We sell self-assembly metal models to hobbyists and want an app-controlled model of an early open farm tractor.
It will be built at a kitchen table, then driven indoors on dry floors by adults and children.

1. Supply 2,000 kits a year. The customer has screwdrivers, hex keys, a small spanner, pliers and a light hammer. Press fits and glued joints are done at our bench.
2. A phone commands forward, reverse, steering and headlights over Bluetooth.
3. It drives at 0.15 m/s or more on the level and climbs a 10 degree ramp.
4. It turns round on a floor 1 m across. The steering goes from the middle to full lock within 1.5 s.
5. The front wheels hold their angle with the steering motor off. The model's steering wheel turns as the phone steers, and a child who turns or holds it does no harm.
6. All four wheels are sprung, to cross floor joints and ridges 1 mm high.
7. Assembled, with the bonnet shut and the wheels at either lock, it fits within 250 mm long, 145 mm wide and 110 mm high.
8. It weighs no more than 700 g.
9. It survives a hand leaning on it, 100 N down on the seat or the middle of the bonnet, and a 30 N sideways knock on the steering wheel.
10. It runs for 15 minutes on a charge. It charges from a 5 V phone charger through a USB Micro-B socket, with the battery left in place.
11. The bonnet opens, and the battery can be reached without stripping the model. The power switch can be reached with the bonnet shut.
12. We are a small model works that machines its own metal parts. Our moulds and dies open in two halves and may have one side core at most.

## Design

**What the floor and the hand ask for**

I size the drive at the full 700 g. A 10 degree ramp then asks for 0.7 × 9.81 × sin 10° = 1.19 N. I want large rear wheels for the look of an early tractor and take 75 mm, so the axle needs 1.19 × 0.0375 = 0.045 N m. At 0.15 m/s it must turn at 38 rpm. The harsh loads come from people: 100 N from above is nearly fifteen times the tractor's weight.

The layout is a ladder chassis with two rails 57.6 mm apart and a 139 mm wheelbase. The battery and board sit under the bonnet, the steering gear behind and below them, and the drive under the footboard and seat. The chassis is one A380 die casting, because the bearing seats for the drive can then be reamed in line through both rails. A frame of screwed plates would leave that alignment to the customer.

**Driving an axle that moves**

An N20 gear motor turns at 100 rpm under a light load, and keeps 75 rpm at 0.03 N m. Coupled straight to the axle it is fast enough but short of torque. A 14-tooth pinion on a 27-tooth gear brings the axle to 52 rpm, or 0.20 m/s, under a light load, and to 0.03 × 27/14 × 0.86 = 0.050 N m. A 1:1 pair ahead of it carries the drive from the motor, which lies above the middle crossmember, down to the first countershaft.

The last step could be gears or a belt. When one end of the axle rises 1.5 mm alone at its bearing, the axle tilts about 1.4 degrees, and spur teeth would then bear on their ends. I choose an S2M toothed belt between equal 28-tooth pulleys. The second countershaft is level with the axle, so 1.5 mm of rise changes the 23 mm centre distance by only 0.05 mm. The spring housings slide 0.4 mm each way in their screw slots to tension the belt.

Each countershaft is stacked on the bench and lowered into seats open at the top of the rails. A moulded cap on each rail holds the bearings down. Threading gears onto a shaft between closed rails would be miserable work at a kitchen table.

The axle is solid, with no differential. That keeps it to one 4 mm bar, but the rear wheels scrub in turns.

**Steering that stays put**

For a 1 m circle, geometry alone asks for about 18 degrees of lock. The solid axle pushes the nose wide, so I take 26 degrees: 8.4 mm of tie-rod travel on 19 mm arms.

A servo on the tie rod would be simple, but the wheels can push it back when it is off, and the steering wheel would need a drive of its own. Instead, a second N20 motor turns the raked column through mitre gears. The column turns a cross shaft, and a 26:13 pair drives a lead screw whose nut carries the tie rod.

The screw's lead is settled from both sides:
- One start of 1.25 mm pitch would take 2.7 s to lock at 75 rpm.
- Two starts take 605° ÷ 450°/s = 1.34 s. Their lead angle is 5.2 degrees, against a friction angle of 6.6 degrees at a coefficient of 0.1, so the screw holds.
- Three starts, at 7.8 degrees, would not hold.

At rated torque the nut pushes about 14 N: 13 N mm ÷ (4.375 mm × tan 11.8°). That is 0.13 N m at each kingpin. A wheel carrying 2 N and scrubbing 15.6 mm from its kingpin needs about 0.012 N m at a friction coefficient of 0.4.

Two lugs on the chassis stop the nut. There are no limit switches. The bridge limits the motor current, and the control senses the stall and times its way back to the middle. The middle can therefore drift, and a run to a stop resets it.

The steering wheel is pressed on the upper mitre gear by a spring of about 7 N, so a hand slips it at roughly 0.01 N m. A 30 N knock acts 29.8 mm above the column's upper bearing and gives 340 MPa in the 3 mm column. Cold-drawn 303, with 400 MPa proof stress, leaves too little margin, so the column is hardened 420.

**Springs and the leaning hand**

Each front knuckle rises with its kingpin against a coil spring. Each rear axle block slides between the cheeks of its housing. Travel is 1.5 mm, after which solid stops take the load.

With 100 N on the seat, each rear wheel carries about 42 N. If that acts at the tread's outer edge, 28.8 mm from the bearing, the axle sees 1,210 N mm, or 233 MPa at the pulley's flat. Cold-drawn 303 carries that. The rail is thinnest under the second countershaft's seat, where 4.9 mm of height remains. About 720 N mm on 19 mm³ gives 38 MPa, low against A380's proof stress of about 160 MPa.

With 100 N on the middle of the bonnet, each front wheel carries about 46 N. The knuckles and kingpin brackets are glass-filled nylon and stay below about 60 MPa; conditioned, it breaks at roughly 110 MPa.

**How the pieces are made**

Cowl, bonnet, radiator shell, mudguards, seat and seat base are A380 die castings. The alloy takes no bright anodising, so they are painted. Wheels, knuckles, kingpin brackets and bumper are moulded in PA6-GF30, and the case and footboard in ABS. No tool needs more than one side core. The knuckle uses its one for the stub axle's socket.

The tie rod, column plate and mudguard plate are laser-cut 5052 sheet, which needs no tool of its own. The steering bracket and blocks are milled from 6061, because they carry bores that must agree. The shafts, apart from the column, are turned from 303. Motors, belt, pulleys, 16 flanged ball bearings, cells, switch and fasteners are bought.

**Power, leads and getting in**

Two 400 mAh cells in parallel give 0.8 Ah. At the 0.9 A maximum that is 53 minutes. One cell would last 27 when new, and I prefer the margin as cells age. Charging at 0.2 A takes at least 4 hours.

The board stands upright along one side of the engine-shaped case, with its USB socket facing down. Cells, switch, lamps and motors use different plug series. The two motors share one, so we mark each lead and its socket on the board, D for the drive and S for the steering. The drive lead runs inside one rail and through a clamp under the middle crossmember.

To reach the cells, open the bonnet, undo two screws, lift the lid 12.6 mm, slide it back 12.3 mm and take it out sideways. The radiator shell stays on.

Assembly starts with the hitch, then the first countershaft, the belt drive with its axle, the rear springs and the drive motor. Caps, deck and footboard follow. The steering box goes in from below, then the front corners and the column unit. Two loose dowels locate that unit on the rails. It comes down along the 30 degree rake, so its plate moves 1.2 mm forward over its own 2 mm thickness and would jam on fixed ones. The customer drops them in from above, and the cowl's feet keep them there. Case, cells, board, cowl, mudguards and nose come next, and bonnet and wheels last.

**Check against the brief**

1. Supply of 2,000 a year: not shown; our machining and bench hours per kit have to be added up. Kit and hand tools: met. Spring pins would be press fits for the customer to tap in, so plain dowels locate the steering parts. Six are pressed into the steering bracket and blocks at our bench and slide into their mates; the other two slide in by hand. Bearings, inserts, stub axles, wheel hubs, the screw pinion, glued joints and soldered leads are bench work. The kit includes medium thread-locker for set screws, shoulder screws, motor screws and plain nuts.
2. Phone control and headlights: to be tested. The board has its sockets, but its control components, their program and the app aren't in the model yet.
3. Speed: met, 0.20 m/s under a light load and 0.15 m/s at rated torque. Ramp: to be tested, as the rated 0.050 N m leaves only 0.005 N m above the slope's 0.045 for rolling friction. Grip to be tested: with half the weight on the rear wheels they need a friction coefficient of 0.35, which hard nylon may not find on polished wood; the rear wheels would then need rubber tyres.
4. Turning: 0.75 m by geometry, to be tested because of the scrub, and because each knuckle passes its bracket by under 0.1 mm at full lock. The kingpin's 0.25 mm of play can close that gap, so the bracket's wall must be cut back. Lock time: met, 1.34 s.
5. Holding its angle: met by calculation while the coefficient stays above 0.08, to be tested with a worn, greased screw, since nut and screw are both aluminium. If it creeps, the screw needs a smaller lead and a faster motor. Steering wheel turning with the phone: met, as its spring carries it round with the column. Slipping steering wheel: to be tested.
6. Ridges: travel met, 1.5 mm. The tractor stands near full extension, so a wheel has almost no droop; contact of all four is to be tested.
7. Size: met, 219 mm long, 128 mm wide at full lock and 100 mm high at the exhaust.
8. Mass: not shown yet. The 625 g is a design figure; the pieces' masses have to be added up against the 700 g.
9. Leaning hand: axle and rails met by calculation; the nylon spring housings, and the nylon bumper that carries the radiator shell, are to be tested. Knock: column met, at 340 MPa against a proof stress of over 1,000 MPa for 420 hardened and tempered at about 200 °C. Its tube is bonded in a sloping bore only 2 to 7 mm deep; that joint and the upper bearing, which sees about 86 N against a static rating of roughly 75 N, are to be tested; if the bearing runs rough after a knock, it needs a larger size.
10. Running time: met, 53 minutes by capacity. Charging in place: met, though the tractor must be turned over to reach the socket.
11. Access and switch: met. The switch is on the dashboard.
12. Tooling: met.

design.py (build123d, millimetres) builds the pieces and their assembly, and ends with product, the parts list, where each made piece names the folder of its shop programs. Its other words: bodies: what moves as one, the first standing still; joins: how the copies of a body hold; joints: a tree, each at 0 in the pose drawn; stops: copies that meet at the end of a range; loops: pins that close a linkage; couples: gears, screws, belts and cables; rolls: how it runs on the floor; springs: their two ends; cables: drawn only; order: each copy with the way it comes from, and how far; show: about six seconds of the product at work; along: threaded on before the wire is fixed; yearly: how many are made in a year; spec: the ratings, loads, sizes and flows of such a product; drives: what moves each axis. Part 1 of 4:

FILE: design.py
"""App-controlled model tractor kit: belt drive to a solid rear axle, lead-screw steering, four sprung wheels, opening bonnet."""

import math
from collections import namedtuple

from build123d import *


# The floor is z = 0, the rear axle lies over y = 0, the bumper is toward -y.
DRAFT = 1  # mouldings
DIE_DRAFT, CORE_DRAFT = 1.5, 5  # die castings, and their short cores
PITCHES = {1.6: 0.35, 2: 0.4, 2.5: 0.45, 3: 0.5, 4: 0.7}  # ISO metric coarse
SCREW = 2.5  # the kit's screws are M2.5
SCREW_CLEAR = 2.7
TAPPING_PILOT = 1.7
REAM_STOCK = 0.1

# Wheels and suspension
REAR_D, REAR_W, REAR_X = 75, 17, 43
FRONT_D, FRONT_W, FRONT_X = 50, 9, 46.3
AXLE_Z, STUB_Z = REAR_D / 2, FRONT_D / 2
TREAD_BARS, TREAD_H = 40, 0.5
KINGPIN_X, KINGPIN_Y = 35.2, -139
TRAVEL = 1.5  # of each wheel

# Chassis
RAIL_X, RAIL_W = 28.8, 5
RAIL_IN, RAIL_OUT = RAIL_X - RAIL_W / 2, RAIL_X + RAIL_W / 2
RAIL_FRONT, RAIL_REAR = -165, 26.5
RAIL_UNDER, RAIL_DEEP, CHASSIS_PARTING = 32, 29, 35
RAIL_TOP, DECK_TOP = 44, 49
SEAT_SLOT, LAND_X = 6.1, 26.6  # the countershafts' bearing seats are open at the top, with a land for each flange
AXLE_SLOT = 5.4
NOTCH_X, NOTCH_HALF, BULGE_X = 29.7, 5.8, 24.7  # where the rail steps in round the axle block
FRONT_BEAM_Y, MIDDLE_BEAM_Y, REAR_BEAM_Y = (-140, -130), (-55, -43.6), (17, 23.8)
REAR_BEAM_TOP, LUG_TOP = 40.5, 39.5
BEAM_RECESS, BEAM_RING, RAIL_STEP = 0.8, 0.4, 0.6
BUMPER_Y, ROW_PITCH = -162, 6.3
SPARE_Y = (-125.5, -75)
PLATE_Y, FLOOR_Y = -84, -59.4
DECK_Y, DECK_SCREW_Y = -28.7, 12.9
HOUSING_SCREW_Y = 10
CLAMP_Y, CLAMP_SCREW_X = -48.2, 3.75
HITCH_Y, HITCH_SCREW_X = 21.2, 3.5
CASE_Y, CASE_SCREW_X = -132.3, (-13.1, 4.4)
PIN_D, PIN_L, PEG_Y, BLOCK_PIN_Y, PLATE_PIN_Y = 2, 6, -145.9, 8, -91.2  # pegs and dowels locate what carries a bore
PIN_SLIDE = PIN_D + 0.04  # a reamed hole in which a dowel slides

# Bearings and shafts
Bearing = namedtuple("Bearing", "bore d width flange_d")
MF62, MF63, MF74 = Bearing(2, 6, 2.5, 7.2), Bearing(3, 6, 2.5, 7.2), Bearing(4, 7, 2.5, 8.2)
FLANGE = 0.6
END_FLOAT = 0.1  # at each end of what turns between two bearings
SHAFT_D, SHAFT_FLAT, AXLE_D, AXLE_FLAT = 3, 1, 4, 1.5  # flats: from the axis
SLIP = 0.01  # off a shaft in a ball bearing
BOND = 0.04  # off a spigot that is set in retaining compound
NIP, MOULDED_NIP = 0.01, 0.04  # off a reamed bearing seat, N7, and off a moulded seat
LEAD_IN = 0.3
CLIP_T, GROOVE_W = 0.6, 0.65  # DIN 6799
WASHER_T = 0.5  # ISO 7089 M3
RING_D = 4.2  # shoulders that touch only a bearing's inner ring

# Drive
Gear = namedtuple("Gear", "module teeth shift")
BACKLASH = 0.08
MOTOR_GEAR, DRIVE_PINION, DRIVE_GEAR = Gear(1, 14, 0.25), Gear(0.6, 14, 0.3), Gear(0.6, 27, -0.3)
MOTOR_CENTRES = 14.5
BELT_PITCH, BELT_TEETH, BELT_W, BELT_X, PULLEY_TEETH = 2, 51, 3.5, 16.9, 28  # S2M 102
PULLEY_X, PULLEY_W, PULLEY_FLANGE_D, PULLEY_HUB = 12.6, 7.5, 19.5, 1.2
SECOND_Y, SECOND_Z = -(BELT_TEETH - PULLEY_TEETH) * BELT_PITCH / 2, AXLE_Z
FIRST_Z, MOTOR_Z = 39, 43.6
FIRST_Y = SECOND_Y - math.sqrt((DRIVE_PINION.module * (DRIVE_PINION.teeth + DRIVE_GEAR.teeth) / 2) ** 2 - (FIRST_Z - SECOND_Z) ** 2)
MOTOR_Y = FIRST_Y - math.sqrt(MOTOR_CENTRES**2 - (MOTOR_Z - FIRST_Z) ** 2)
MOTOR_X, MOTOR_WEB, MOTOR_SCREWS = 14, 1.6, 4.5  # N20 face: two M1.6 holes 9 apart
MOTOR_FEET = [(18.6, sum(MIDDLE_BEAM_Y) / 2 + side * 3.4) for side in (-1, 1)]
BLUE_GEAR_X, BLUE_GEAR_W = 21.3, 4
PINION_X, PINION_W = -19.6, 2.8
DRIVE_GEAR_END = -11.4
RING_X = LAND_X - FLANGE - END_FLOAT  # the shoulders between the bearings in the rails
COUNTER_HALF, COUNTER_CLIP = 29, PULLEY_X + PULLEY_W
SPACER_L = 3.2
AXLE_BLOCK_X, AXLE_BLOCK_T, AXLE_BLOCK_R = NOTCH_X + 0.15, 5, 5.3
BLOCK_HEAD, BLOCK_HOOK = 2.5, 2.2
BELT_TAKE_UP = 0.4  # each way, in the slots of the spring housings

# Steering
RAKE = 30
STEER_Z, CROSS_Y = 24, -91.4
SCREW_PINION, STEERING_GEAR = Gear(0.8, 13, 0.3), Gear(0.8, 26, -0.3)
STEER_CENTRES = SCREW_PINION.module * (SCREW_PINION.teeth + STEERING_GEAR.teeth) / 2
LEAD_Y = CROSS_Y - STEER_CENTRES
LEAD_D, LEAD_CORE, LEAD_PITCH, LEAD_STARTS, LEAD_ROOT = 9.4, 8.1, 1.25, 2, 0.25
NUT_MAJOR, NUT_CORE = 9.65, 8.35
LEAD_THREAD = (-16.9, 15.6)
LEAD_PINION_X = (-24.8, -19.7)
STEERING_GEAR_X, CROSS_SHOULDER_X = (-22.5, -20.1), -18.5
BLOCK_X, BLOCK_T, BLOCK_L, BLOCK_H, BLOCK_SCREW_Y = 26.5, 6, 25.4, 13, 2.7
BLOCK_Y = (LEAD_Y + CROSS_Y) / 2
STEER_RING_X = BLOCK_X - FLANGE - 0.05
NUT_W, NUT_R, TONGUE_T, TONGUE_PIN_X, TONGUE_PIN_Y = 13.2, 6.8, 2.7, 4, -119.6
ARM_L, NUT_TRAVEL = 19, 8.4
LOCK = math.degrees(math.asin(NUT_TRAVEL / ARM_L))
GUIDE_W, STOP_T, STOP_Z = 4.4, 2.5, 29.2  # a rib of the chassis keeps the nut from turning, and its two lugs stop it
ROD_Y, ROD_Z, ROD_W, ROD_T = -119.4, 26.75, 6.6, 2
ROD_SWING = ARM_L * (1 - math.cos(math.radians(LOCK)))
PIVOT_D = 2.98  # the shoulder screws
KNUCKLE_D, KNUCKLE_H, KNUCKLE_REACH = 7.6, 8, 10.2
MITRE = Gear(0.5, 20, 0)
MITRE_FRONT, MITRE_BACK, MITRE_END, MITRE_HUB_D, MITRE_SCREW = 3.5, 6.1, 11.1, 7.7, 8.6  # from the apex
# along the column from the cross shaft
TUBE_D, TUBE_FROM, TUBE_SEAT, TUBE_TO = 9, 13.6, 30, 30.8
UPPER_APEX, WHEEL_AT, COLUMN_END = 37, 60, 63.9
WHEEL_BOSS, CLUTCH_GAP, CLUTCH_WELL = 1.25, 0.7, 4.5  # a spring in its hub presses the wheel on its gear, so that a hand slips it at about 0.01 N m
THRUST_T = 0.8
STEER_MOTOR_FACE = 14.3  # ahead of the column
PLATE_T = 2
PLATE_TOP = RAIL_TOP + PLATE_T
PIN_X, PIN_Y = 8, -80.8
BRACKET_SCREWS = ((-7.3, -98), (7.3, CROSS_Y))
BRACKET_HALF, BRACKET_NECK, BRACKET_STEP = 10.6, 7, 8

# Body
SKIN = 2
BODY_HALF, BODY_TOP, BODY_R = 25.8, 84, 9
COWL_Y, COWL_L = -95, 15.5
BONNET_FRONT, BONNET_EDGE = -156.6, 60
HINGE_Y, HINGE_Z, HINGE_HALF, BONNET_OPEN = -91, BODY_TOP + 3.2, 7, 125
SHELL_Y, SHELL_L, SHELL_HALF, SHELL_UNDER, SHELL_TOP = -157, 16.2, 26.1, 42, 85
SHELL_LEG_X, SHELL_LEG_Y = 15.1, -170.6
LAMP_X, LAMP_Y, LAMP_Z, LAMP_D, LAMP_L, STALK_Y = 37.3, -167.5, 69, 14.5, 12.5, -162.5
EXHAUST_X, EXHAUST_Y, EXHAUST_H = -9, -143, 16
MAGNET_D, MAGNET_H, MAGNET_Y, MAGNET_GAP = 4, 2, -152.8, 0.1  # a pair holds the bonnet shut with about 4 N
SWITCH_X, SWITCH_Z = 13, 66  # midway between floor and steering wheel, for a 14 mm fingertip
FLOOR_H, FLOOR_REAR = 10.5, 14.8
DECK_T, DECK_HALF, DECK_FLANGE = 2, 37.3, 11.5
GUARD_R, GUARD_W, GUARD_EDGE, GUARD_SCREW_Y, GUARD_SCREW_Z = 47, 16.2, 49, (-31.2, -21.6), 56.5
SEAT_BASE_Y, SEAT_BASE_H = -27.2, 9
SEAT_BASE_SCREWS = [(side * 15.2, y) for side in (-1, 1) for y in (-35.3, -26.7)]
SEAT_SCREW_X = 6.5

# Electronics case
CASE_WALL = 1.5
CASE_X, WING_X = (-20.6, 17), 23.2
CASE_FRONT, WING_FRONT, CASE_REAR = -167, -159.3, -112
CASE_FLOOR, CASE_RIM, CASE_TOP = 38, 50, 64
CASE_EARS = ((-22.9, -126), (25.5, -146))
BOARD_X, BOARD_Y, BOARD_L, BOARD_H, BOARD_T = 19.8, -135, 41.5, 22.8, 1.2
BOARD_Z = CASE_FLOOR + CASE_WALL
USB_Y = -146.6
# Surface-mount JST headers; cells, switch, motors and lamps each have a series of their own. The two motors share one, so their leads and sockets are marked D for the drive and S for the steering
Series = namedtuple("Series", "poles pitch width depth height mated")
PH, ZH, GH, SH = Series(2, 2, 7.95, 5, 6.6, 8.6), Series(2, 1.5, 6, 3.7, 5.75, 7.3), Series(2, 1.25, 5.75, 4.25, 4.05, 7.3), Series(4, 1, 6, 2.9, 4.25, 6.3)
SOCKETS, SOCKET_Y = {"drive": (GH, -16.3), "steering": (GH, -9.25), "switch": (ZH, -1.6), "cells": (PH, 7.25), "lamps": (SH, 15.95)}, 19.4  # on the board
CELL_L, CELL_W, CELL_T, CELL_X, CELL_Y = 31.5, 20, 7, -2.6, -154.6
PAD_L, PAD_W, PAD_T, PAD_SQUEEZE = 20, 12, 2, 0.5  # foam between the lid and the cells

SIDE = Plane.YZ  # a sketch in (y, z), raised along +x
FRONT = Plane.XZ  # a sketch in (x, z), raised along -y
UP, DOWN, RIGHT, LEFT, AHEAD, BEHIND = (0, 0, 1), (0, 0, -1), (1, 0, 0), (-1, 0, 0), (0, -1, 0), (0, 1, 0)
SIN, COS = math.sin(math.radians(RAKE)), math.cos(math.radians(RAKE))
COLUMN_WAY, MOTOR_WAY = Vector(0, SIN, COS), Vector(0, -COS, SIN)
Hole = namedtuple("Hole", "kind at along d depth lead", defaults=[0])  # kind: drill, ream or tap; lead: the chamfer at its mouth


def tan(degrees):
    return math.tan(math.radians(degrees))


def on_column(along, ahead=0, x=0):
    return Vector(x, CROSS_Y, STEER_Z) + COLUMN_WAY * along + MOTOR_WAY * ahead


# ---------------------------------------------------------------- sketches and features

def outline(*corners):
    """A face through (x, y) corners; a third number rounds that corner."""
    with BuildSketch() as face:
        Polygon(*[c[:2] for c in corners], align=None)
        for c in corners:
            if len(c) > 2:
                fillet(face.vertices().sort_by_distance((c[0], c[1], 0))[0], c[2])
    return face.sketch


def symmetric(*corners):
    """The corners of the +x half, followed by their mirror images."""
    return [*corners, *[(-c[0], *c[1:]) for c in reversed(corners) if c[0]]]


def rect(x0, x1, y0, y1, r=0):
    return outline(*[(x, y, r) if r else (x, y) for x, y in ((x0, y0), (x1, y0), (x1, y1), (x0, y1))])


def discs(d, *places):
    with BuildSketch() as face:
        with Locations(*(places or [(0, 0)])):
            Circle(d / 2)
    return face.sketch


def slot(a, b, width):
    with BuildSketch() as face:
        SlotCenterPoint(((a[0] + b[0]) / 2, (a[1] + b[1]) / 2), b, width)
    return face.sketch


def combined(*faces, less=(), within=None):
    with BuildSketch() as face:
        add(faces)
        if less:
            add(less, mode=Mode.SUBTRACT)
        if within:
            add(within, mode=Mode.INTERSECT)
    return face.sketch


def d_shape(d, flat):
    """A round section with a flat toward +y."""
    return combined(discs(d), less=[rect(-d, d, flat, d)])


def prism(sketch, start, end, taper=0, plane=Plane.XY):
    """The sketch raised from one level to another, narrowing by the taper."""
    base, solids = plane.offset(start), []
    way = base.z_dir * math.copysign(1, end - start)
    for face in sketch.faces():
        solid = Solid.extrude(base.from_local_coords(face), way * abs(end - start))
        if taper:
            walls = [f for f in solid.faces() if abs(f.normal_at().dot(way)) < 0.01]
            solid = solid.draft(walls, Plane(base.origin, z_dir=way), taper)
        solids.append(solid)
    return solids


def pad(sketch, start, end, taper=0, plane=Plane.XY, mode=Mode.ADD):
    add(prism(sketch, start, end, taper, plane), mode=mode)


def pocket(sketch, start, end, taper=0, plane=Plane.XY):
    pad(sketch, start, end, taper, plane, Mode.SUBTRACT)


def turned(corners, mode=Mode.ADD):
    """Revolves (radius, z) corners about z."""
    revolve(Plane.XZ * outline(*corners), Axis.Z, mode=mode)


def shaft(steps, bore=0, edge=0.2):
    """The (radius, z) corners of a turned piece, from its steps (diameter, from, to); both ends are chamfered."""
    corners = [(d / 2, z) for d, *ends in steps for z in ends]
    (r0, z0), (r1, z1) = corners[0], corners[-1]
    return [(bore / 2, z0), (r0 - edge, z0), (r0, z0 + edge), *corners[1:-1], (r1, z1 - edge), (r1 - edge, z1), (bore / 2, z1)]


def drilled(holes):
    """Threads are plain; a tapped hole is drilled three pitches deeper, a reamed one 0.5."""
    cutters = []
    for h in holes:
        stock, deeper = (PITCHES[h.d] / 2, 3 * PITCHES[h.d]) if h.kind == "tap" else (REAM_STOCK, 0.5) if h.kind == "ream" else (0, 0)
        r, core, deep = h.d / 2, h.d / 2 - stock, h.depth + deeper
        corners = [(0, -0.3), (r + h.lead, -0.3), (r + h.lead, 0), (r, h.lead), (r, h.depth), (core, h.depth), (core, deep), (0, deep + core * tan(20))]
        section = Face(Wire.make_polygon([(x, 0, z) for x, z in dict.fromkeys(corners)]))
        cutters.append(Solid.revolve(section, 360, Axis.Z).moved(Plane(h.at, z_dir=h.along).location))
    add(cutters, mode=Mode.SUBTRACT)


def machined(casting, holes):
    with BuildPart() as piece:
        add(casting)
        drilled(holes)
    return piece.part


def polar(r, angle):
    return r * math.cos(angle), r * math.sin(angle)


def half_tooth(module, teeth, shift, r):
    """Half the angle of an involute tooth at radius r."""
    pitch, alpha = module * teeth / 2, math.radians(20)
    at = math.acos(min(1, pitch * math.cos(alpha) / r))
    thick = module * (math.pi / 2 + 2 * shift * math.tan(alpha)) - BACKLASH
    return thick / (2 * pitch) + math.tan(alpha) - alpha - math.tan(at) + at


def tip_d(gear):
    return gear.module * (gear.teeth + 2 + 2 * gear.shift)


def gear_outline(gear):
    tip = tip_d(gear) / 2
    root = tip - 2.25 * gear.module
    foot = max(root, gear.module * gear.teeth / 2 * math.cos(math.radians(20)))
    step, edges = 2 * math.pi / gear.teeth, []
    for k in range(gear.teeth):
        flank = lambda r, side, k=k: polar(r, k * step + side * half_tooth(*gear, r))
        for side in (-1, 1):
            edges.append(Edge.make_three_point_arc(flank(foot, side), flank((foot + tip) / 2, side), flank(tip, side)))
            if foot > root:
                edges.append(Edge.make_line(flank(root, side), flank(foot, side)))
        edges.append(Edge.make_three_point_arc(flank(tip, -1), flank(tip, 0), flank(tip, 1)))
        edges.append(Edge.make_three_point_arc(flank(root, 1), polar(root, (k + 0.5) * step), flank(root, -1, k + 1)))
    return Face(Wire(edges))


def mirrored(part):
    with BuildPart() as other:
        add(part)
        mirror(about=Plane.YZ, mode=Mode.REPLACE)
    return other.part


# ---------------------------------------------------------------- chassis

def rail_hole(x, y):
    """Tapped for 6 mm under the rail's top, and relieved from below."""
    under = RAIL_UNDER if y < MIDDLE_BEAM_Y[0] else RAIL_DEEP
    return [Hole("drill", (x, y, under), UP, SCREW_CLEAR, RAIL_TOP - under - 6), Hole("tap", (x, y, RAIL_TOP), DOWN, SCREW, 6, 0.15)]


COUNTERSHAFTS = ((FIRST_Y, FIRST_Z), (SECOND_Y, SECOND_Z))
LAND_HALF, LAND_CUTTER = MF63.flange_d / 2 + 0.2, 5
CHASSIS_HOLES = [
    *[h for s in (-1, 1) for y in (*SPARE_Y, PLATE_Y, FLOOR_Y, DECK_Y - DECK_SCREW_Y, DECK_Y + DECK_SCREW_Y, -HOUSING_SCREW_Y, HOUSING_SCREW_Y) for h in rail_hole(s * RAIL_X, y)],
    *[Hole("tap", (s * RAIL_X, BUMPER_Y + k * ROW_PITCH, RAIL_UNDER), UP, SCREW, 6.5, 0.15) for s in (-1, 1) for k in range(3)],
    *[Hole("drill", (s * RAIL_X, BLOCK_Y + t * BLOCK_SCREW_Y, z), way, SCREW_CLEAR, (RAIL_TOP - RAIL_UNDER) / 2) for s in (-1, 1) for t in (-1, 1) for z, way in ((RAIL_UNDER, UP), (RAIL_TOP, DOWN))],
    *[Hole("drill", (s * RAIL_X, PEG_Y, RAIL_UNDER), UP, PIN_D, PIN_L / 2 + 0.3, 0.15) for s in (-1, 1)],
    *[Hole("ream", (s * RAIL_X, BLOCK_Y + t * BLOCK_PIN_Y, RAIL_UNDER), UP, PIN_SLIDE, PIN_L / 2 + 0.3, 0.15) for s in (-1, 1) for t in (-1, 1)],
    *[Hole("ream", (s * RAIL_X, PLATE_PIN_Y, RAIL_TOP), DOWN, PIN_SLIDE, PIN_L - PLATE_T + 0.3, 0.15) for s in (-1, 1)],
    *[Hole("tap", (s * CLAMP_SCREW_X, CLAMP_Y, RAIL_UNDER), UP, SCREW, 3, 0.15) for s in (-1, 1)],
    *[Hole("drill", (x, y, RAIL_UNDER), UP, SCREW_CLEAR, 3) for x, y in MOTOR_FEET],
    *[Hole("tap", (x, CASE_Y, RAIL_UNDER - BEAM_RING), UP, 2, 3 + BEAM_RING) for x in CASE_SCREW_X],
    *[Hole("drill", (s * HITCH_SCREW_X, HITCH_Y, CHASSIS_PARTING), UP, SCREW_CLEAR, REAR_BEAM_TOP - CHASSIS_PARTING) for s in (-1, 1)],
    *[Hole("ream", (s * KINGPIN_X, KINGPIN_Y, LUG_TOP), DOWN, 5, LUG_TOP - CHASSIS_PARTING, LEAD_IN) for s in (-1, 1)],
]
CHASSIS_BORES = [Hole("ream", (RAIL_OUT, y, z), LEFT, MF63.d, 2 * RAIL_OUT) for y, z in COUNTERSHAFTS]


def chassis_casting():
    rail = [(RAIL_IN, RAIL_FRONT), (RAIL_OUT, RAIL_FRONT), (RAIL_OUT, -NOTCH_HALF - 0.7), (NOTCH_X, -NOTCH_HALF), (NOTCH_X, NOTCH_HALF), (RAIL_OUT, NOTCH_HALF + 0.7),
            (RAIL_OUT, RAIL_REAR, 1), (RAIL_IN, RAIL_REAR, 1), (RAIL_IN, 9), (BULGE_X, 6), (BULGE_X, -6), (RAIL_IN, -9),
            (RAIL_IN, -122.5), (RAIL_IN - 1, -124), (RAIL_IN - 1, -142), (RAIL_IN, -143.5)]
    rails = combined(*[outline(*[(s * c[0], *c[1:]) for c in rail]) for s in (-1, 1)])
    slot_top = AXLE_SLOT / 2 + (RAIL_TOP - CHASSIS_PARTING) * tan(DIE_DRAFT)
    axle_slot = symmetric((slot_top, RAIL_TOP), (AXLE_SLOT / 2, CHASSIS_PARTING + 0.1, 2.5))
    side = outline((RAIL_FRONT - 1, RAIL_UNDER), (-45.3, RAIL_UNDER), (-43.6, RAIL_DEEP + RAIL_STEP), (-12.8, RAIL_DEEP + RAIL_STEP), (-12.3, RAIL_DEEP), (RAIL_REAR + 1, RAIL_DEEP),
                   (RAIL_REAR + 1, RAIL_TOP), *axle_slot, (RAIL_FRONT - 1, RAIL_TOP))

    def beam(y0, y1, r):
        """A crossmember that runs into the rails with fillets."""
        return combined(rect(-RAIL_IN - 0.8, RAIL_IN + 0.8, y0 - r - 0.3, y1 + r + 0.3), less=[rect(-RAIL_IN - 0.3, RAIL_IN + 0.3, y1, y1 + 3 * r, r), rect(-RAIL_IN - 0.3, RAIL_IN + 0.3, y0 - 3 * r, y0, r)])

    waist = lambda grow: [discs(104 + grow, (0, FRONT_BEAM_Y[0] + 2.3 - 52)), discs(126 + grow, (0, FRONT_BEAM_Y[1] - 1.9 + 63))]
    bosses = [discs(4.4, *[(x, CASE_Y) for x in CASE_SCREW_X]), discs(3, (-9.2, CASE_Y + 0.4), (8.3, CASE_Y + 0.4))]
    gusset = outline((-RAIL_X, -46), (-16, -46), (-17, MIDDLE_BEAM_Y[1]), (-20.3, -42.3), (-24.3, -40.5), (-RAIL_X, -39))
    with BuildPart() as casting:
        pad(rails, CHASSIS_PARTING, RAIL_TOP + 1, DIE_DRAFT)
        pad(rails, CHASSIS_PARTING, RAIL_DEEP - 1, DIE_DRAFT)
        pad(side, -40, 40, plane=SIDE, mode=Mode.INTERSECT)
        for plan in (combined(rect(-RAIL_IN, RAIL_IN, *FRONT_BEAM_Y), less=waist(0)), gusset, beam(LEAD_Y - GUIDE_W / 2, LEAD_Y + GUIDE_W / 2, 1.2),
                     combined(beam(*MIDDLE_BEAM_Y, 2.3), less=[rect(18, RAIL_X, MIDDLE_BEAM_Y[1], -38)])):
            pad(plan, CHASSIS_PARTING, RAIL_UNDER, DIE_DRAFT)
        pad(beam(*REAR_BEAM_Y, 2.3), CHASSIS_PARTING, REAR_BEAM_TOP, DIE_DRAFT)
        for s in (-1, 1):  # the upper eyes of the kingpins, and the steering's stops
            pad(outline((s * RAIL_X, KINGPIN_Y - 4.2), (s * (KINGPIN_X + 4.1), KINGPIN_Y - 4.2, 4), (s * (KINGPIN_X + 4.1), KINGPIN_Y + 4.2, 4), (s * RAIL_X, KINGPIN_Y + 4.2)), CHASSIS_PARTING, LUG_TOP, DIE_DRAFT)
            stop = NUT_W / 2 + NUT_TRAVEL
            pad(rect(*sorted((s * stop, s * (stop + STOP_T))), LEAD_Y - GUIDE_W / 2 + 0.2, LEAD_Y + GUIDE_W / 2 - 0.2), RAIL_UNDER, STOP_Z, DIE_DRAFT)
        pocket(combined(rect(-10.8, 10.8, -137.4, -133, 0.8), less=waist(1.6)), RAIL_UNDER, RAIL_UNDER + BEAM_RECESS, CORE_DRAFT)
        for plan in bosses:
            pad(plan, CHASSIS_PARTING, RAIL_UNDER - BEAM_RING, DIE_DRAFT)
        for x0, x1 in ((-19.2, -8), (8, 15.8)):
            pocket(rect(x0, x1, -53.6, -44.9, 1.5), RAIL_UNDER, RAIL_UNDER + BEAM_RECESS, CORE_DRAFT)
    return casting.part


def make_chassis():
    with BuildPart() as chassis:
        add(machined(chassis_casting(), CHASSIS_HOLES + CHASSIS_BORES))
        x = LAND_X - LAND_CUTTER / 2
        for y, z in COUNTERSHAFTS:
            pocket(rect(-RAIL_OUT, RAIL_OUT, y - SEAT_SLOT / 2, y + SEAT_SLOT / 2), z, RAIL_TOP)
            pocket(combined(*[slot((s * x, y - LAND_HALF), (s * x, y + LAND_HALF), LAND_CUTTER) for s in (-1, 1)]), z - LAND_HALF, RAIL_TOP)
    return chassis.part


CAP_H, CAP_HALF, FINGER = DECK_TOP - RAIL_TOP, DECK_SCREW_Y + 2.7, (4.2, SEAT_SLOT - 0.2)


def make_bearing_cap():  # its fingers hold the countershafts' bearings down in their seats
    """Origin: on the rail's top, between the screws."""
    with BuildPart() as cap:
        pad(rect(-RAIL_W / 2, RAIL_W / 2, -CAP_HALF, CAP_HALF, 1), CAP_H, 0, DRAFT)
        for y, z in COUNTERSHAFTS:
            pad(rect(-FINGER[0] / 2, FINGER[0] / 2, y - DECK_Y - FINGER[1] / 2, y - DECK_Y + FINGER[1] / 2), 0, z + 2 - RAIL_TOP, DRAFT)
            pocket(discs(MF63.d, (y - DECK_Y, z - RAIL_TOP - MOULDED_NIP)), -RAIL_W, RAIL_W, plane=SIDE)
        pocket(rect(-1.1, 1.1, 2.8 - DECK_SCREW_Y, DECK_SCREW_Y - 2.8, 0.5), CAP_H, 1.5, DRAFT)
        pocket(discs(SCREW_CLEAR + 0.1, (0, -DECK_SCREW_Y), (0, DECK_SCREW_Y)), CAP_H, 0, DRAFT / 2)
    return cap.part


BUMPER_HALF, BUMPER_BACK, BUMPER_NOSE, BUMPER_R, BUMPER_H, TAB_T = 37.8, -12.3, -19.3, 280, 11, 3
SHELL_TAB = 4  # the tabs under the radiator shell are thicker
BUMPER_HOLES = [(s * x, y) for s in (-1, 1) for x, y in ((RAIL_X, 0), (SHELL_LEG_X, SHELL_LEG_Y - BUMPER_Y))]


def make_bumper():
    """Origin: on the underside, between the screws into the rails."""
    def bar(inset):
        with BuildSketch() as face:
            add(rect(inset - BUMPER_HALF, BUMPER_HALF - inset, -30, BUMPER_BACK - inset))
            with Locations((0, BUMPER_NOSE + BUMPER_R)):
                Circle(BUMPER_R - inset, mode=Mode.INTERSECT)
            fillet(face.vertices(), 2 - inset * 0.9)
        return face.sketch

    def arm(x, half, *end):
        """Blends into the back of the bar."""
        root = BUMPER_BACK - 0.3
        return outline(*[(x + c[0], *c[1:]) for c in symmetric((half + 2, root - 0.7), (half + 2, root), (half, root, 1.8), (half, *end))])

    with BuildPart() as bumper:
        for s in (-1, 1):
            pad(arm(s * SHELL_LEG_X, 3, SHELL_LEG_Y - BUMPER_Y + 3, 2.9), 0, SHELL_TAB + 1, DRAFT)
        # the tabs' tops slope with the draft of the shell's feet, so that the screws pull the shell upright
        split(bisect_by=Plane((0, SHELL_Y - SHELL_LIP - BUMPER_Y, SHELL_TAB), z_dir=(0, tan(DIE_DRAFT), 1)), keep=Keep.BOTTOM)
        pad(bar(0), 0, BUMPER_H, DRAFT)
        for s in (-1, 1):
            leg, tab = s * RAIL_X, s * SHELL_LEG_X
            pad(arm(leg, 2.8, RAIL_FRONT - BUMPER_Y - 0.3), 0, 7, DRAFT)
            pad(combined(discs(6.2, (leg, 0)), rect(leg - 2.7, leg + 2.7, -4, 0)), 0, TAB_T, DRAFT)
            pocket(rect(leg - 1.3, leg + 1.3, BUMPER_BACK - 2, -5.8), 0, 5.3, DRAFT)
            pocket(rect(leg - 1.4, leg + 1.4, -6.5, -3), 0, 0.6)
            pocket(outline((tab - 2.6, BUMPER_BACK - 2), (tab + 2.6, BUMPER_BACK - 2), (tab, BUMPER_BACK + 0.9, 0.4)), 0, 0.8)
        pocket(combined(bar(1.5), less=[rect(s * 10.5 - 0.6, s * 10.5 + 0.6, -30, 0) for s in (-1, 1)]), 0, BUMPER_H - 2.5, DRAFT)
        pocket(discs(SCREW_CLEAR + 0.1, *BUMPER_HOLES), 0, SHELL_TAB + 1, DRAFT / 2)
    return bumper.part


HITCH_T, HITCH_DROP, HITCH_BEVEL = 2.5, 9, 1.5
HITCH_PLATE, HITCH_LUG = (-7.2, 7.2, -3.3, 3.5), (-1.8, 1.8, -3.3, 4.7)
HITCH_HOLES = [Hole("tap", (s * HITCH_SCREW_X, 0, 0), DOWN, SCREW, HITCH_T, 0.15) for s in (-1, 1)]
HITCH_EYE = Hole("drill", (HITCH_LUG[1], 0.7, -5.7), LEFT, 3, 2 * HITCH_LUG[1])


def make_hitch():
    """Origin: on the face that bears on the rear crossmember."""
    with BuildPart() as hitch:
        pad(rect(*HITCH_PLATE), 0, -HITCH_T)
        pad(rect(*HITCH_LUG), 0, -HITCH_DROP)
        chamfer(hitch.faces().sort_by(Axis.Z)[0].edges().sort_by(Axis.Y)[0], HITCH_BEVEL)
        drilled([*HITCH_HOLES, HITCH_EYE])
    return hitch.part


CLAMP_W, CLAMP_H, LOOM_D = 5.6, 5, 3.4
CLAMP_CHANNEL = 3  # pinches the loom's sleeve


def clamp_channel():
    return prism(outline(*symmetric((LOOM_D / 2 + 0.1, 0), (LOOM_D / 2, -CLAMP_CHANNEL, 1.5))), -4, 4, plane=FRONT)


def make_cable_clamp():
    with BuildPart() as clamp:
        pad(slot((-CLAMP_SCREW_X, 0), (CLAMP_SCREW_X, 0), CLAMP_W), 0, -CLAMP_H, DRAFT)
        add(clamp_channel(), mode=Mode.SUBTRACT)
        pocket(discs(SCREW_CLEAR, (-CLAMP_SCREW_X, 0), (CLAMP_SCREW_X, 0)), 0, -CLAMP_H)
    return clamp.part


# ---------------------------------------------------------------- front axle

JAW_Z = STUB_Z - KNUCKLE_H / 2 - RAIL_UNDER  # the top of the bracket's lower jaw, from the rail
JAW_T, JAW_WALL = 2, -5.4
BRACKET_UPPER = [(-25, 0), (JAW_WALL, 0), (JAW_WALL + 0.2, JAW_Z), (8, JAW_Z)]


JAW_BORE, PEG_D, PEG_H = 4.2, PIN_D - 0.08, 2
BRACKET_INNER = RAIL_IN - KINGPIN_X - 0.2


def make_right_kingpin_bracket():
    """Origin: on the kingpin's axis, level with the rail's underside."""
    inner, row = BRACKET_INNER, RAIL_X - KINGPIN_X
    with BuildPart() as bracket:
        pad(outline((inner, -19.6, 2.6), (-3.2, -19.6, 3.4), (5.8, 4, 4), (inner, 4, 5)), 0, JAW_Z - JAW_T, DRAFT)
        pad(outline(*BRACKET_UPPER, (8, JAW_Z - JAW_T), (JAW_WALL - 1.8, JAW_Z - JAW_T), (JAW_WALL - 2, -TAB_T), (-25, -TAB_T)), -12, 12, plane=SIDE, mode=Mode.INTERSECT)
        pad(outline((-12.2, -TAB_T + 1), (-12.2, -TAB_T), (JAW_WALL - 1.6, JAW_Z), (JAW_WALL - 1.6, -TAB_T + 1)), -2.9, -1.5, plane=SIDE)  # gusset
        pad(discs(PEG_D, (row, PEG_Y - KINGPIN_Y)), 0, PEG_H)
        chamfer(bracket.faces().sort_by(Axis.Z)[-1].edges(), LEAD_IN)
        pocket(discs(SCREW_CLEAR, *[(row, BUMPER_Y + k * ROW_PITCH - KINGPIN_Y) for k in (1, 2)]), 0, -TAB_T)
        turned([(0, JAW_Z), (JAW_BORE / 2 + LEAD_IN, JAW_Z), (JAW_BORE / 2, JAW_Z - LEAD_IN), (JAW_BORE / 2, JAW_Z - JAW_T), (0, JAW_Z - JAW_T)], Mode.SUBTRACT)
    return bracket.part


def make_left_kingpin_bracket():
    return mirrored(make_right_kingpin_bracket())


STUB_SHANK_D, STUB_SHANK_L, INSERT_D, INSERT_L = 3.5, 6.5, 3, 4


def stub_socket():
    return prism(discs(STUB_SHANK_D - MOULDED_NIP), KNUCKLE_REACH - STUB_SHANK_L - 0.3, 3 * KNUCKLE_REACH, plane=SIDE)[0]


def make_right_knuckle():
    """Origin: where the axes of kingpin and stub cross."""
    with BuildPart() as knuckle:
        for end in (-1, 1):
            pad(discs(KNUCKLE_D), 0, end * KNUCKLE_H / 2, DRAFT)
        pad(discs(7.4), 0, KNUCKLE_REACH, plane=SIDE)
        pad(slot((0, 0), (0, ARM_L), 5.6), 0, -3.7, DRAFT)
        pad(outline((0, 0), (5.6, 0), (5.4, 3.7), (2.7, ARM_L - 1), (0, ARM_L - 1)), 0, -1.6)  # web
        pad(discs(5.4, (0, ARM_L)), 0, -INSERT_L, 2)
        pocket(rect(-1.3, 1.3, 5, 14.8), -3.7, -1.6, DRAFT)
        pocket(discs(4.2), -KNUCKLE_H / 2, KNUCKLE_H / 2)
        pocket(discs(INSERT_D, (0, ARM_L)), 0, -INSERT_L)
        add(stub_socket(), mode=Mode.SUBTRACT)
    return knuckle.part


def make_left_knuckle():
    return mirrored(make_right_knuckle())


# The kingpin stands by its shoulder on the knuckle and rises with it, greased, in the jaw and the chassis's eye; its clip ends the rise
KINGPIN_STEP = STUB_Z + KNUCKLE_H / 2 - LUG_TOP
KINGPIN_GROOVE = RAIL_UNDER + JAW_Z - JAW_T - TRAVEL - CLIP_T - LUG_TOP
KINGPIN = shaft([(3.95, KINGPIN_GROOVE - 1.2, KINGPIN_GROOVE), (3.2, KINGPIN_GROOVE, KINGPIN_GROOVE + GROOVE_W), (3.95, KINGPIN_GROOVE + GROOVE_W, KINGPIN_STEP), (4.95, KINGPIN_STEP, 1)], edge=0.3)


Flat = namedtuple("Flat", "start end height", defaults=[SHAFT_FLAT])


def lathe_piece(corners, flats=()):
    with BuildPart() as piece:
        turned(corners)
        for flat in flats:
            pocket(rect(-5, 5, flat.height, 5), flat.start, flat.end)
    return piece.part


def make_kingpin():
    return lathe_piece(KINGPIN)


# Along the stub, from the wheel's inner face
STUB_COLLAR = KNUCKLE_REACH + KINGPIN_X - FRONT_X
FRONT_HUB = (FLANGE, FRONT_W + 0.3)
STUB_SHOULDER, STUB_TIP, STUB_RING_D = FRONT_HUB[1] + FLANGE + 2 * END_FLOAT, 16.1, 5.2  # collar and washer touch only the bearings' inner rings
STUB_THREAD, STUB_WASHER_T = STUB_SHOULDER + 1, 1.2
STUB = shaft([(STUB_SHANK_D, STUB_COLLAR - STUB_SHANK_L, STUB_COLLAR), (STUB_RING_D, STUB_COLLAR, 0), (MF74.bore - SLIP, 0, STUB_SHOULDER), (3, STUB_SHOULDER, STUB_TIP)], edge=0.35)
STUB_WASHER = shaft([(STUB_RING_D, 0, STUB_WASHER_T / 2), (7, STUB_WASHER_T / 2, STUB_WASHER_T)], 3.1, 0.1)


def make_stub_axle():
    return lathe_piece(STUB)


def make_stub_washer():
    return lathe_piece(STUB_WASHER)


def tread(d, width, start):
    """A drum with raised bars, which begin so far from its inner face."""
    r, lean = d / 2, (width - start) * tan(DRAFT / 2)  # the tread is drafted from there
    half = math.pi * r / TREAD_BARS / 2
    with BuildPart() as drum:
        turned([(0, 0), *[(r - TREAD_H, z) for z in sorted({0, start})], (r - TREAD_H - lean, width), (0, width)])
        with PolarLocations(0, TREAD_BARS):
            add(prism(rect(r - 1.5, r + 0.5, -half, half), start, width, DRAFT / 2))
        turned([(0, 0), *[(r, z) for z in sorted({0, start})], (r - lean, width - 0.4), (r - lean - 0.4, width), (0, width)], Mode.INTERSECT)
    return drum.part


def spoked(count, inner, outer, web, rib_from):
    """Windows through a wheel's web, and a rib behind each spoke."""
    window = combined(discs(2 * outer), less=[discs(2 * inner), *[slot((0, 0), polar(2 * outer, a), 4.4) for a in (0, 2 * math.pi / count)]],
                      within=outline((0, 0), polar(2 * outer, 0), polar(2 * outer, 2 * math.pi / count)))
    window = Face(window.wire().fillet_2d(1.2, window.vertices()))
    with PolarLocations(0, count):
        pocket(window, *web, DRAFT)
        pad(rect(5, outer + 2.6, -0.9, 0.9), web[0], rib_from, DRAFT)


FRONT_WEB, REAR_WEB, FRONT_RIM, REAR_RIM = (5, 7.4), (9.6, 13), 2.6, 3.9
FRONT_BAR = 0.7


def make_front_wheel():
    """Origin: on the axis, in the inner face."""
    inside, (z0, z1) = FRONT_D / 2 - FRONT_RIM, FRONT_HUB
    seat, mouth, deep = (MF74.d - MOULDED_NIP) / 2, MF74.d / 2 + LEAD_IN, MF74.width - FLANGE + 0.3
    with BuildPart() as wheel:
        add(tread(FRONT_D, FRONT_W, FRONT_BAR))
        turned([(0, 0), (inside, 0), (inside - 0.15, FRONT_WEB[0], 0.8), (5.6, FRONT_WEB[0], 0.8), (5.45, z0), (0, z0)], Mode.SUBTRACT)
        turned([(5.5, FRONT_W + 1), (5.6, FRONT_WEB[1]), (inside - 0.2, FRONT_WEB[1], 0.8), (inside, FRONT_W + 1)], Mode.SUBTRACT)
        pad(discs(11), FRONT_WEB[1], z1, DRAFT)
        spoked(6, 8, inside - 1.6, FRONT_WEB, 1.5)
        turned([(0, z0), (mouth, z0), (seat, z0 + LEAD_IN), (seat, z0 + deep), (3.2, z0 + deep), (3.1, z1 - deep), (seat, z1 - deep), (seat, z1 - LEAD_IN), (mouth, z1), (0, z1)], Mode.SUBTRACT)
    return wheel.part


# A steel hub in each rear wheel takes the nut's clamp against the axle's shoulder, and the drive from its flat
REAR_BOSS, REAR_HUB, HUB_SEAT, AXLE_TIP = 3, (4.5, REAR_WEB[1]), 8, 61.4
HUB_D, HUB_FLANGE_D, HUB_FLANGE, HUB_PILOT = 8, 11, REAR_WEB[1] - 1.2, AXLE_D + 0.05
WHEEL_HUB = shaft([(HUB_D, REAR_HUB[0], HUB_FLANGE), (HUB_FLANGE_D, HUB_FLANGE, REAR_HUB[1])], edge=LEAD_IN)
REAR_RING = (7.5, 9.3)
D_BORE = (SHAFT_D + 0.01, SHAFT_FLAT + 0.01)  # diameter, flat


def make_rear_wheel():
    """Origin: on the axis, in the inner face."""
    inside, (r0, r1), seat = REAR_D / 2 - REAR_RIM, REAR_RING, (HUB_D - MOULDED_NIP) / 2
    with BuildPart() as wheel:
        add(tread(REAR_D, REAR_W, 0))
        turned([(0, 0), (inside, 0), (inside - 0.2, REAR_WEB[0], 1.2), (6.1, REAR_WEB[0]), (5.95, REAR_BOSS), (0, REAR_BOSS)], Mode.SUBTRACT)
        turned([(0, REAR_W), (0, REAR_WEB[1]), (inside - 0.1, REAR_WEB[1], 1.2), (inside + 0.1, REAR_W)], Mode.SUBTRACT)
        turned([(r0, REAR_WEB[0]), (r0 + 0.15, REAR_BOSS + 1), (r1 - 0.15, REAR_BOSS + 1), (r1, REAR_WEB[0])])  # ring round the hub
        turned([(r0 - 0.4, REAR_WEB[1]), (r0 - 0.25, REAR_W), (r1 + 0.25, REAR_W), (r1 + 0.4, REAR_WEB[1])])
        spoked(8, 15, inside - 2.2, REAR_WEB, 5)
        turned([(0, REAR_BOSS), (2.2 + LEAD_IN, REAR_BOSS), (2.2, REAR_BOSS + LEAD_IN), (2.2, REAR_HUB[0]), (seat, REAR_HUB[0]), (seat, HUB_FLANGE - LEAD_IN), (seat + LEAD_IN, HUB_FLANGE),
                (HUB_FLANGE_D / 2 + 0.1, HUB_FLANGE), (HUB_FLANGE_D / 2 + 0.15, REAR_HUB[1]), (0, REAR_HUB[1])], Mode.SUBTRACT)
    return wheel.part


def countersink(d, z, side):
    """A 90 degree cone into the end face that looks toward that side."""
    turned([(0, z), (d / 2, z), (0, z - side * d / 2)], Mode.SUBTRACT)


def make_wheel_hub():
    with BuildPart() as hub:
        turned(WHEEL_HUB)
        countersink(HUB_PILOT + 2 * LEAD_IN, REAR_HUB[0], -1)
        pocket(discs(HUB_PILOT), REAR_HUB[0], HUB_SEAT)
        pocket(d_shape(*D_BORE), HUB_SEAT, REAR_HUB[1])
    return hub.part


# ---------------------------------------------------------------- steering

ROD_HOLES = [Hole("ream", (s * KINGPIN_X, KINGPIN_Y + ARM_L - ROD_Y, ROD_T), DOWN, 3.05, ROD_T) for s in (-1, 1)]


def tie_rod_blank():
    # The rod swings forward with the arms, and its slots have room to spare at full lock; the narrower slot drives it
    front, rear = TONGUE_PIN_Y - ROD_Y - PIVOT_D / 2 - 0.3, TONGUE_PIN_Y - ROD_Y + PIVOT_D / 2 + ROD_SWING + 0.7
    slots = [slot((s * TONGUE_PIN_X, front + width / 2), (s * TONGUE_PIN_X, rear - width / 2), width) for s, width in ((-1, 3.25), (1, 3.5))]
    return combined(slot((-KINGPIN_X, 0), (KINGPIN_X, 0), ROD_W), rect(-NUT_W / 2 - 0.6, NUT_W / 2 + 0.6, 0, 5.5, 1.2), less=slots)


def make_tie_rod():
    """Origin: the middle of the underside."""
    with BuildPart() as rod:
        pad(tie_rod_blank(), 0, ROD_T)
        drilled(ROD_HOLES)
    return rod.part


TONGUE_TOP, TONGUE_TIP, TONGUE_R = ROD_Z - STEER_Z, -15.6, 1.2
NUT_FACE, FORK_W, FORK_FLOOR, FORK_TOP = -6.2, GUIDE_W + 0.3, RAIL_UNDER - 0.5 - STEER_Z, RAIL_UNDER + 2 - STEER_Z  # the fork on the chassis's rib
NUT_HOLES = [Hole("tap", (TONGUE_PIN_Y - LEAD_Y, TONGUE_TOP, s * TONGUE_PIN_X), AHEAD, 2, TONGUE_T, 0.15) for s in (-1, 1)]
NUT_SINKS = [Hole("drill", (TONGUE_PIN_Y - LEAD_Y, TONGUE_TOP - TONGUE_T, s * TONGUE_PIN_X), BEHIND, 1.6, 1, 0.6) for s in (-1, 1)]


def nut_outline(corner=0):
    """corner: a radius between the tongue's top and the nut's face."""
    under = TONGUE_TOP - TONGUE_T
    with BuildSketch() as face:
        add(combined(discs(2 * NUT_R), within=rect(-NUT_R, NUT_R, -NUT_R, under)))
        add(outline((TONGUE_TIP, under), (math.sqrt(NUT_R**2 - under**2), under), (FORK_W / 2 + 2.5, FORK_TOP), (NUT_FACE, FORK_TOP), (NUT_FACE, TONGUE_TOP, corner)[: 2 + bool(corner)], (TONGUE_TIP, TONGUE_TOP)))
        fillet(face.vertices().sort_by_distance((-NUT_R, under, 0))[0], 3)
    return face.sketch


def nut_plan():
    """Seen from above, in (x, z)."""
    return outline((TONGUE_TIP, -NUT_W / 2, TONGUE_R), (NUT_R + 1, -NUT_W / 2), (NUT_R + 1, NUT_W / 2), (TONGUE_TIP, NUT_W / 2, TONGUE_R))


def helix_cut(floor, mouth, start, end, turn):
    """Cuts a right-hand groove of the lead screw's section, between two radii, one turn at a time."""
    lead, wide = LEAD_PITCH * LEAD_STARTS, LEAD_ROOT / 2 + abs(mouth - floor) * tan(30)
    section = Face(Wire.make_polygon([(floor, 0, -LEAD_ROOT / 2), (mouth, 0, -wide), (mouth, 0, wide), (floor, 0, LEAD_ROOT / 2)]))
    groove = Solid.sweep(section, Wire([Edge.make_helix(lead, lead, floor)]), is_frenet=True)
    for k in range(math.floor((start - lead) / LEAD_PITCH), math.ceil(end / LEAD_PITCH) + 1):
        add(groove.moved(Pos(0, 0, k * LEAD_PITCH) * Rot(0, 0, turn)), mode=Mode.SUBTRACT, clean=False)


def make_lead_nut():
    """Origin: the middle of the thread, which runs along z; y is up."""
    with BuildPart() as nut:
        pad(nut_outline(), -NUT_W / 2, NUT_W / 2)
        pad(nut_plan(), -FORK_TOP, NUT_R, plane=FRONT, mode=Mode.INTERSECT)
        pocket(outline(*symmetric((FORK_W / 2, FORK_FLOOR), (FORK_W / 2, FORK_TOP - LEAD_IN), (FORK_W / 2 + LEAD_IN, FORK_TOP))), -NUT_W / 2, NUT_W / 2)
        drilled(NUT_HOLES + NUT_SINKS)
        pocket(discs(NUT_CORE), -NUT_W / 2, NUT_W / 2)
        helix_cut(NUT_MAJOR / 2, NUT_CORE / 2 - 0.05, -NUT_W / 2, NUT_W / 2, LEAD_TURN + 180 / LEAD_STARTS + 17)
    return nut.part


JOURNAL = SHAFT_D - SLIP
STEER_END = BLOCK_X + 2.6
LEAD_SCREW = shaft([(JOURNAL, -STEER_END, LEAD_PINION_X[1]), (7.8, LEAD_PINION_X[1], LEAD_THREAD[0]), (LEAD_D, *LEAD_THREAD), (7.8, LEAD_THREAD[1], 17),
                    (5, 17, STEER_RING_X - 0.5), (RING_D, STEER_RING_X - 0.5, STEER_RING_X), (JOURNAL, STEER_RING_X, STEER_END)], edge=0.3)
LEAD_FLATS = [Flat(-STEER_END, LEAD_PINION_X[1])]


def make_lead_screw():
    with BuildPart() as screw:
        add(lathe_piece(LEAD_SCREW, LEAD_FLATS))
        helix_cut(LEAD_CORE / 2, LEAD_D / 2 + 0.1, *LEAD_THREAD, 17)
    return screw.part


def make_screw_pinion():
    with BuildPart() as pinion:
        pad(gear_outline(SCREW_PINION), *LEAD_PINION_X)
        pad(discs(7.4), LEAD_PINION_X[0], -STEER_RING_X + 0.3)
        pad(discs(RING_D), LEAD_PINION_X[0], -STEER_RING_X)
        countersink(GEAR_MOUTH, LEAD_PINION_X[1], 1)
        pocket(d_shape(JOURNAL - MOULDED_NIP, SHAFT_FLAT - MOULDED_NIP / 2), -STEER_RING_X, LEAD_PINION_X[1])
    return pinion.part


Blank = namedtuple("Blank", "gear teeth steps mouth")  # teeth: from, to; mouth: the side from which the shaft comes
GEAR_MOUTH = SHAFT_D + 2 * LEAD_IN


def gear_blank(gear, teeth, before, after, mouth):
    return Blank(gear, teeth, [*before, (tip_d(gear), *teeth), *after], mouth)


def spur_gear(blank):
    """A turned blank with hobbed teeth and a broached D bore."""
    ends = blank.steps[0][1], blank.steps[-1][2]
    with BuildPart() as gear:
        for d, z0, z1 in blank.steps:
            pad(gear_outline(blank.gear) if (z0, z1) == blank.teeth else discs(d), z0, z1)
        countersink(GEAR_MOUTH, ends[blank.mouth > 0], blank.mouth)
        pocket(d_shape(*D_BORE), *ends)
    return gear.part

STEERING_BLANK = gear_blank(STEERING_GEAR, STEERING_GEAR_X, [(RING_D, -STEER_RING_X, -24.3), (7, -24.3, -23.4), (9.2, -23.4, STEERING_GEAR_X[0])], [(9.2, STEERING_GEAR_X[1], CROSS_SHOULDER_X)], 1)


def make_steering_gear():
    return spur_gear(STEERING_BLANK)


CROSS_D = 4.6
CROSS_SHAFT = shaft([(JOURNAL, -STEER_END, CROSS_SHOULDER_X), (CROSS_D, CROSS_SHOULDER_X, -5.3), (3.7, -5.3, MITRE_FRONT), (JOURNAL, MITRE_FRONT, STEER_END)], edge=0.3)
CROSS_FLATS = [Flat(-STEER_END, CROSS_SHOULDER_X), Flat(MITRE_SCREW - 2.2, MITRE_SCREW + 2.2)]
CROSS_SPACER = shaft([(5.5, MITRE_END, 24.6), (RING_D, 24.6, STEER_RING_X)], 3.1, 0.1)


def make_cross_shaft():
    return lathe_piece(CROSS_SHAFT, CROSS_FLATS)


def make_cross_spacer():
    return lathe_piece(CROSS_SPACER)


MITRE_R = MITRE.module * MITRE.teeth / 2
MITRE_HOLES = [Hole("ream", (0, 0, MITRE_END), DOWN, SHAFT_D, MITRE_END - MITRE_FRONT, 0.2), Hole("tap", (0, MITRE_HUB_D / 2, MITRE_SCREW), AHEAD, SCREW, 3)]
MITRE_CORE, MITRE_SKIN = 2.6, 0.8  # the moulding is gated on a skin across its bore, which is drilled away


def mitre_moulding():
    """Straight bevel teeth at 45 degrees; origin at the apex."""
    cone, lean = MITRE_R * math.sqrt(2), math.sqrt(0.5)
    at = lambda h, k=1: ((MITRE_R + h * lean) * k, (MITRE_R - h * lean) * k)  # h above the pitch cone, on the back cone
    tip, root = MITRE.module, -1.25 * MITRE.module
    toe = MITRE_FRONT / at(root)[1]

    def flank(h, side):
        r, z = at(h)
        gap = math.pi / MITRE.teeth - (half_tooth(MITRE.module, MITRE.teeth / lean, 0, cone + h) - 0.012 * min(0, h + 0.3)) / lean
        return Vector(r * math.cos(gap), side * r * math.sin(gap), z)

    heights = (root, -0.25, 0.15, tip + 0.06)  # each flank has three facets
    section = [flank(h, -1) for h in heights] + [flank(h, 1) for h in reversed(heights)]
    plane = Vector(1, 0, 1).normalized()
    gap = Solid.make_loft([Wire.make_polygon([p * (k * cone / p.dot(plane)) for p in section]) for k in (0.5, 1.1)], ruled=True)
    with BuildPart() as gear:
        turned([(MITRE_CORE / 2, MITRE_FRONT), (at(root, toe)[0] - 0.1, MITRE_FRONT), at(tip, toe - 0.012), at(tip), (2 * MITRE_R - MITRE_BACK, MITRE_BACK), (MITRE_HUB_D / 2 - 0.05, MITRE_END - 0.2), (MITRE_HUB_D / 2 - 0.25, MITRE_END),
                (0, MITRE_END), (0, MITRE_END - MITRE_SKIN), (MITRE_CORE / 2, MITRE_END - MITRE_SKIN)])
        with PolarLocations(0, MITRE.teeth, 180 / MITRE.teeth):
            add(gap, mode=Mode.SUBTRACT)
    return gear.part


def make_mitre_gear():
    return machined(mitre_moulding(), MITRE_HOLES)


BLOCK_BORES = [Hole("ream", (t * STEER_CENTRES / 2, STEER_Z - RAIL_UNDER, 0), UP, MF63.d - NIP, BLOCK_T, 0.2) for t in (-1, 1)]
BLOCK_HOLES = [*[Hole("tap", (t * BLOCK_SCREW_Y, 0, RAIL_X - BLOCK_X), AHEAD, SCREW, 4.8, 0.15) for t in (-1, 1)],
               *[Hole("ream", (t * BLOCK_PIN_Y, 0, RAIL_X - BLOCK_X), AHEAD, PIN_D - NIP, PIN_L / 2, 0.15) for t in (-1, 1)]]


def block_outline():
    return outline(*symmetric((BLOCK_L / 2, 0), (BLOCK_L / 2, -BLOCK_H, 4.8)))


def make_steering_block():
    """Origin: the middle of the inner upper edge; y is up, z outward."""
    with BuildPart() as block:
        pad(block_outline(), 0, BLOCK_T)
        drilled(BLOCK_BORES + BLOCK_HOLES)
    return block.part


THRUST_AT = TUBE_FROM - FLANGE - THRUST_T
COLUMN_CLIPS = (THRUST_AT - GROOVE_W, WHEEL_AT + WHEEL_BOSS + CLUTCH_GAP - (GROOVE_W - CLIP_T))
COLUMN_FLATS = [Flat(apex + MITRE_SCREW - 2.2, apex + MITRE_SCREW + 2.2) for apex in (0, UPPER_APEX)]


def grooved(start, end, grooves, *more):
    """A 3 mm rod with grooves for DIN 6799 clips, and further steps beyond its end."""
    marks = [start, *[z + w for z in grooves for w in (0, GROOVE_W)], end]
    return shaft([*[(2.3 if k % 2 else JOURNAL, a, b) for k, (a, b) in enumerate(zip(marks, marks[1:]))], *more], edge=0.3)


COLUMN = grooved(MITRE_FRONT, COLUMN_END, COLUMN_CLIPS)
COLUMN_TUBE = shaft([(TUBE_D - BOND, TUBE_FROM, TUBE_SEAT), (10.4, TUBE_SEAT, TUBE_TO)], MF63.d - NIP, 0.3)
COLUMN_SPACER = shaft([(RING_D, TUBE_TO + FLANGE + 0.05, UPPER_APEX + MITRE_FRONT)], 3.1, 0.1)
THRUST_RING = shaft([(RING_D, 0, THRUST_T)], 3.1, 0.1)


def make_thrust_ring():
    """Between the column's clip and the inner ring of its bearing."""
    return lathe_piece(THRUST_RING)


def make_column():
    return lathe_piece(COLUMN, COLUMN_FLATS)


def make_column_tube():
    return lathe_piece(COLUMN_TUBE)


def make_column_spacer():
    return lathe_piece(COLUMN_SPACER)


WHEEL_R, WHEEL_GRIP = 16.2, 1.5


def make_steering_wheel():
    """Origin: the middle of the rim."""
    hub = UPPER_APEX + MITRE_END - WHEEL_AT
    with BuildPart() as wheel:
        Torus(WHEEL_R, WHEEL_GRIP)
        for end in (-1, 1):  # spokes
            with PolarLocations(0, 3, 150):
                pad(outline((0, -2.6), (WHEEL_R, -1.4), (WHEEL_R, 1.4), (0, 2.6)), 0, end * 1.2, 5)
        turned([(0, hub), (3.4, hub), (3.7, 0), (3.6, WHEEL_BOSS), (0, WHEEL_BOSS)])
        pocket(discs(SHAFT_D + 0.1), hub, WHEEL_BOSS)
        pocket(discs(CLUTCH_SPRING.outer + 0.4), WHEEL_BOSS, -CLUTCH_WELL, DRAFT / 2)
    return wheel.part


PLATE_HOLES = [*[Hole("ream", (s * x, y - PLATE_Y, PLATE_T), DOWN, PIN_SLIDE, PLATE_T) for s in (-1, 1) for x, y in ((PIN_X, PIN_Y), (RAIL_X, PLATE_PIN_Y))],
               *[Hole("drill", (x, -15.2, PLATE_T), DOWN, 1.5, PLATE_T) for x in (-4.6, 15.9)]]


def column_plate_blank():
    passes = CROSS_Y + (RAIL_TOP + PLATE_T / 2 - STEER_Z) * tan(RAKE) - PLATE_Y
    return combined(outline(*symmetric((25.5, -17, 1), (25.5, -9.5, 0.5), (31.8, -9.5, 1), (31.8, 3.4, 1), (RAIL_IN, 3.4, 0.5), (RAIL_IN, 1.5, 0.5), (0, 14.6, 18))),
                    less=[slot((0, passes - 1.3), (0, passes + 1.3), TUBE_D + 0.6), discs(2.3, (16.3, 3.2), (12.8, -2.6)), rect(-2.8, 14.1, -20, -14.8, 1),
                          discs(SCREW_CLEAR, (-RAIL_X, 0), (RAIL_X, 0), *[(x, y - PLATE_Y) for x, y in BRACKET_SCREWS])])


def make_column_plate():
    """Origin: on the underside, between the screws into the rails."""
    with BuildPart() as plate:
        pad(column_plate_blank(), 0, PLATE_T)
        drilled(PLATE_HOLES)
    return plate.part


BRACKET_ORIGIN = Vector(0, PIN_Y, PLATE_TOP)


def on_bracket(along, ahead=0, x=0):
    return on_column(along, ahead, x) - BRACKET_ORIGIN


BRACKET_FRONT, BRACKET_REAR, BRACKET_FOOT = -20.4, 10.6, 5
BRACKET_FILLET = 3.3  # in the inside corners, for the cutter


def steering_bracket_section():
    corner = lambda along, ahead, *r: (on_bracket(along, ahead).Y, on_bracket(along, ahead).Z, *r)
    web = STEER_MOTOR_FACE - MOTOR_WEB
    return outline((BRACKET_FRONT, 0), (BRACKET_REAR, 0), corner(TUBE_SEAT, -7), corner(TUBE_SEAT, web, BRACKET_FILLET), corner(UPPER_APEX + 6, web), corner(UPPER_APEX + 6, STEER_MOTOR_FACE),
                   corner(TUBE_SEAT - 1, STEER_MOTOR_FACE, BRACKET_FILLET), (-13.5, BRACKET_FOOT, BRACKET_FILLET), (BRACKET_FRONT, BRACKET_FOOT))
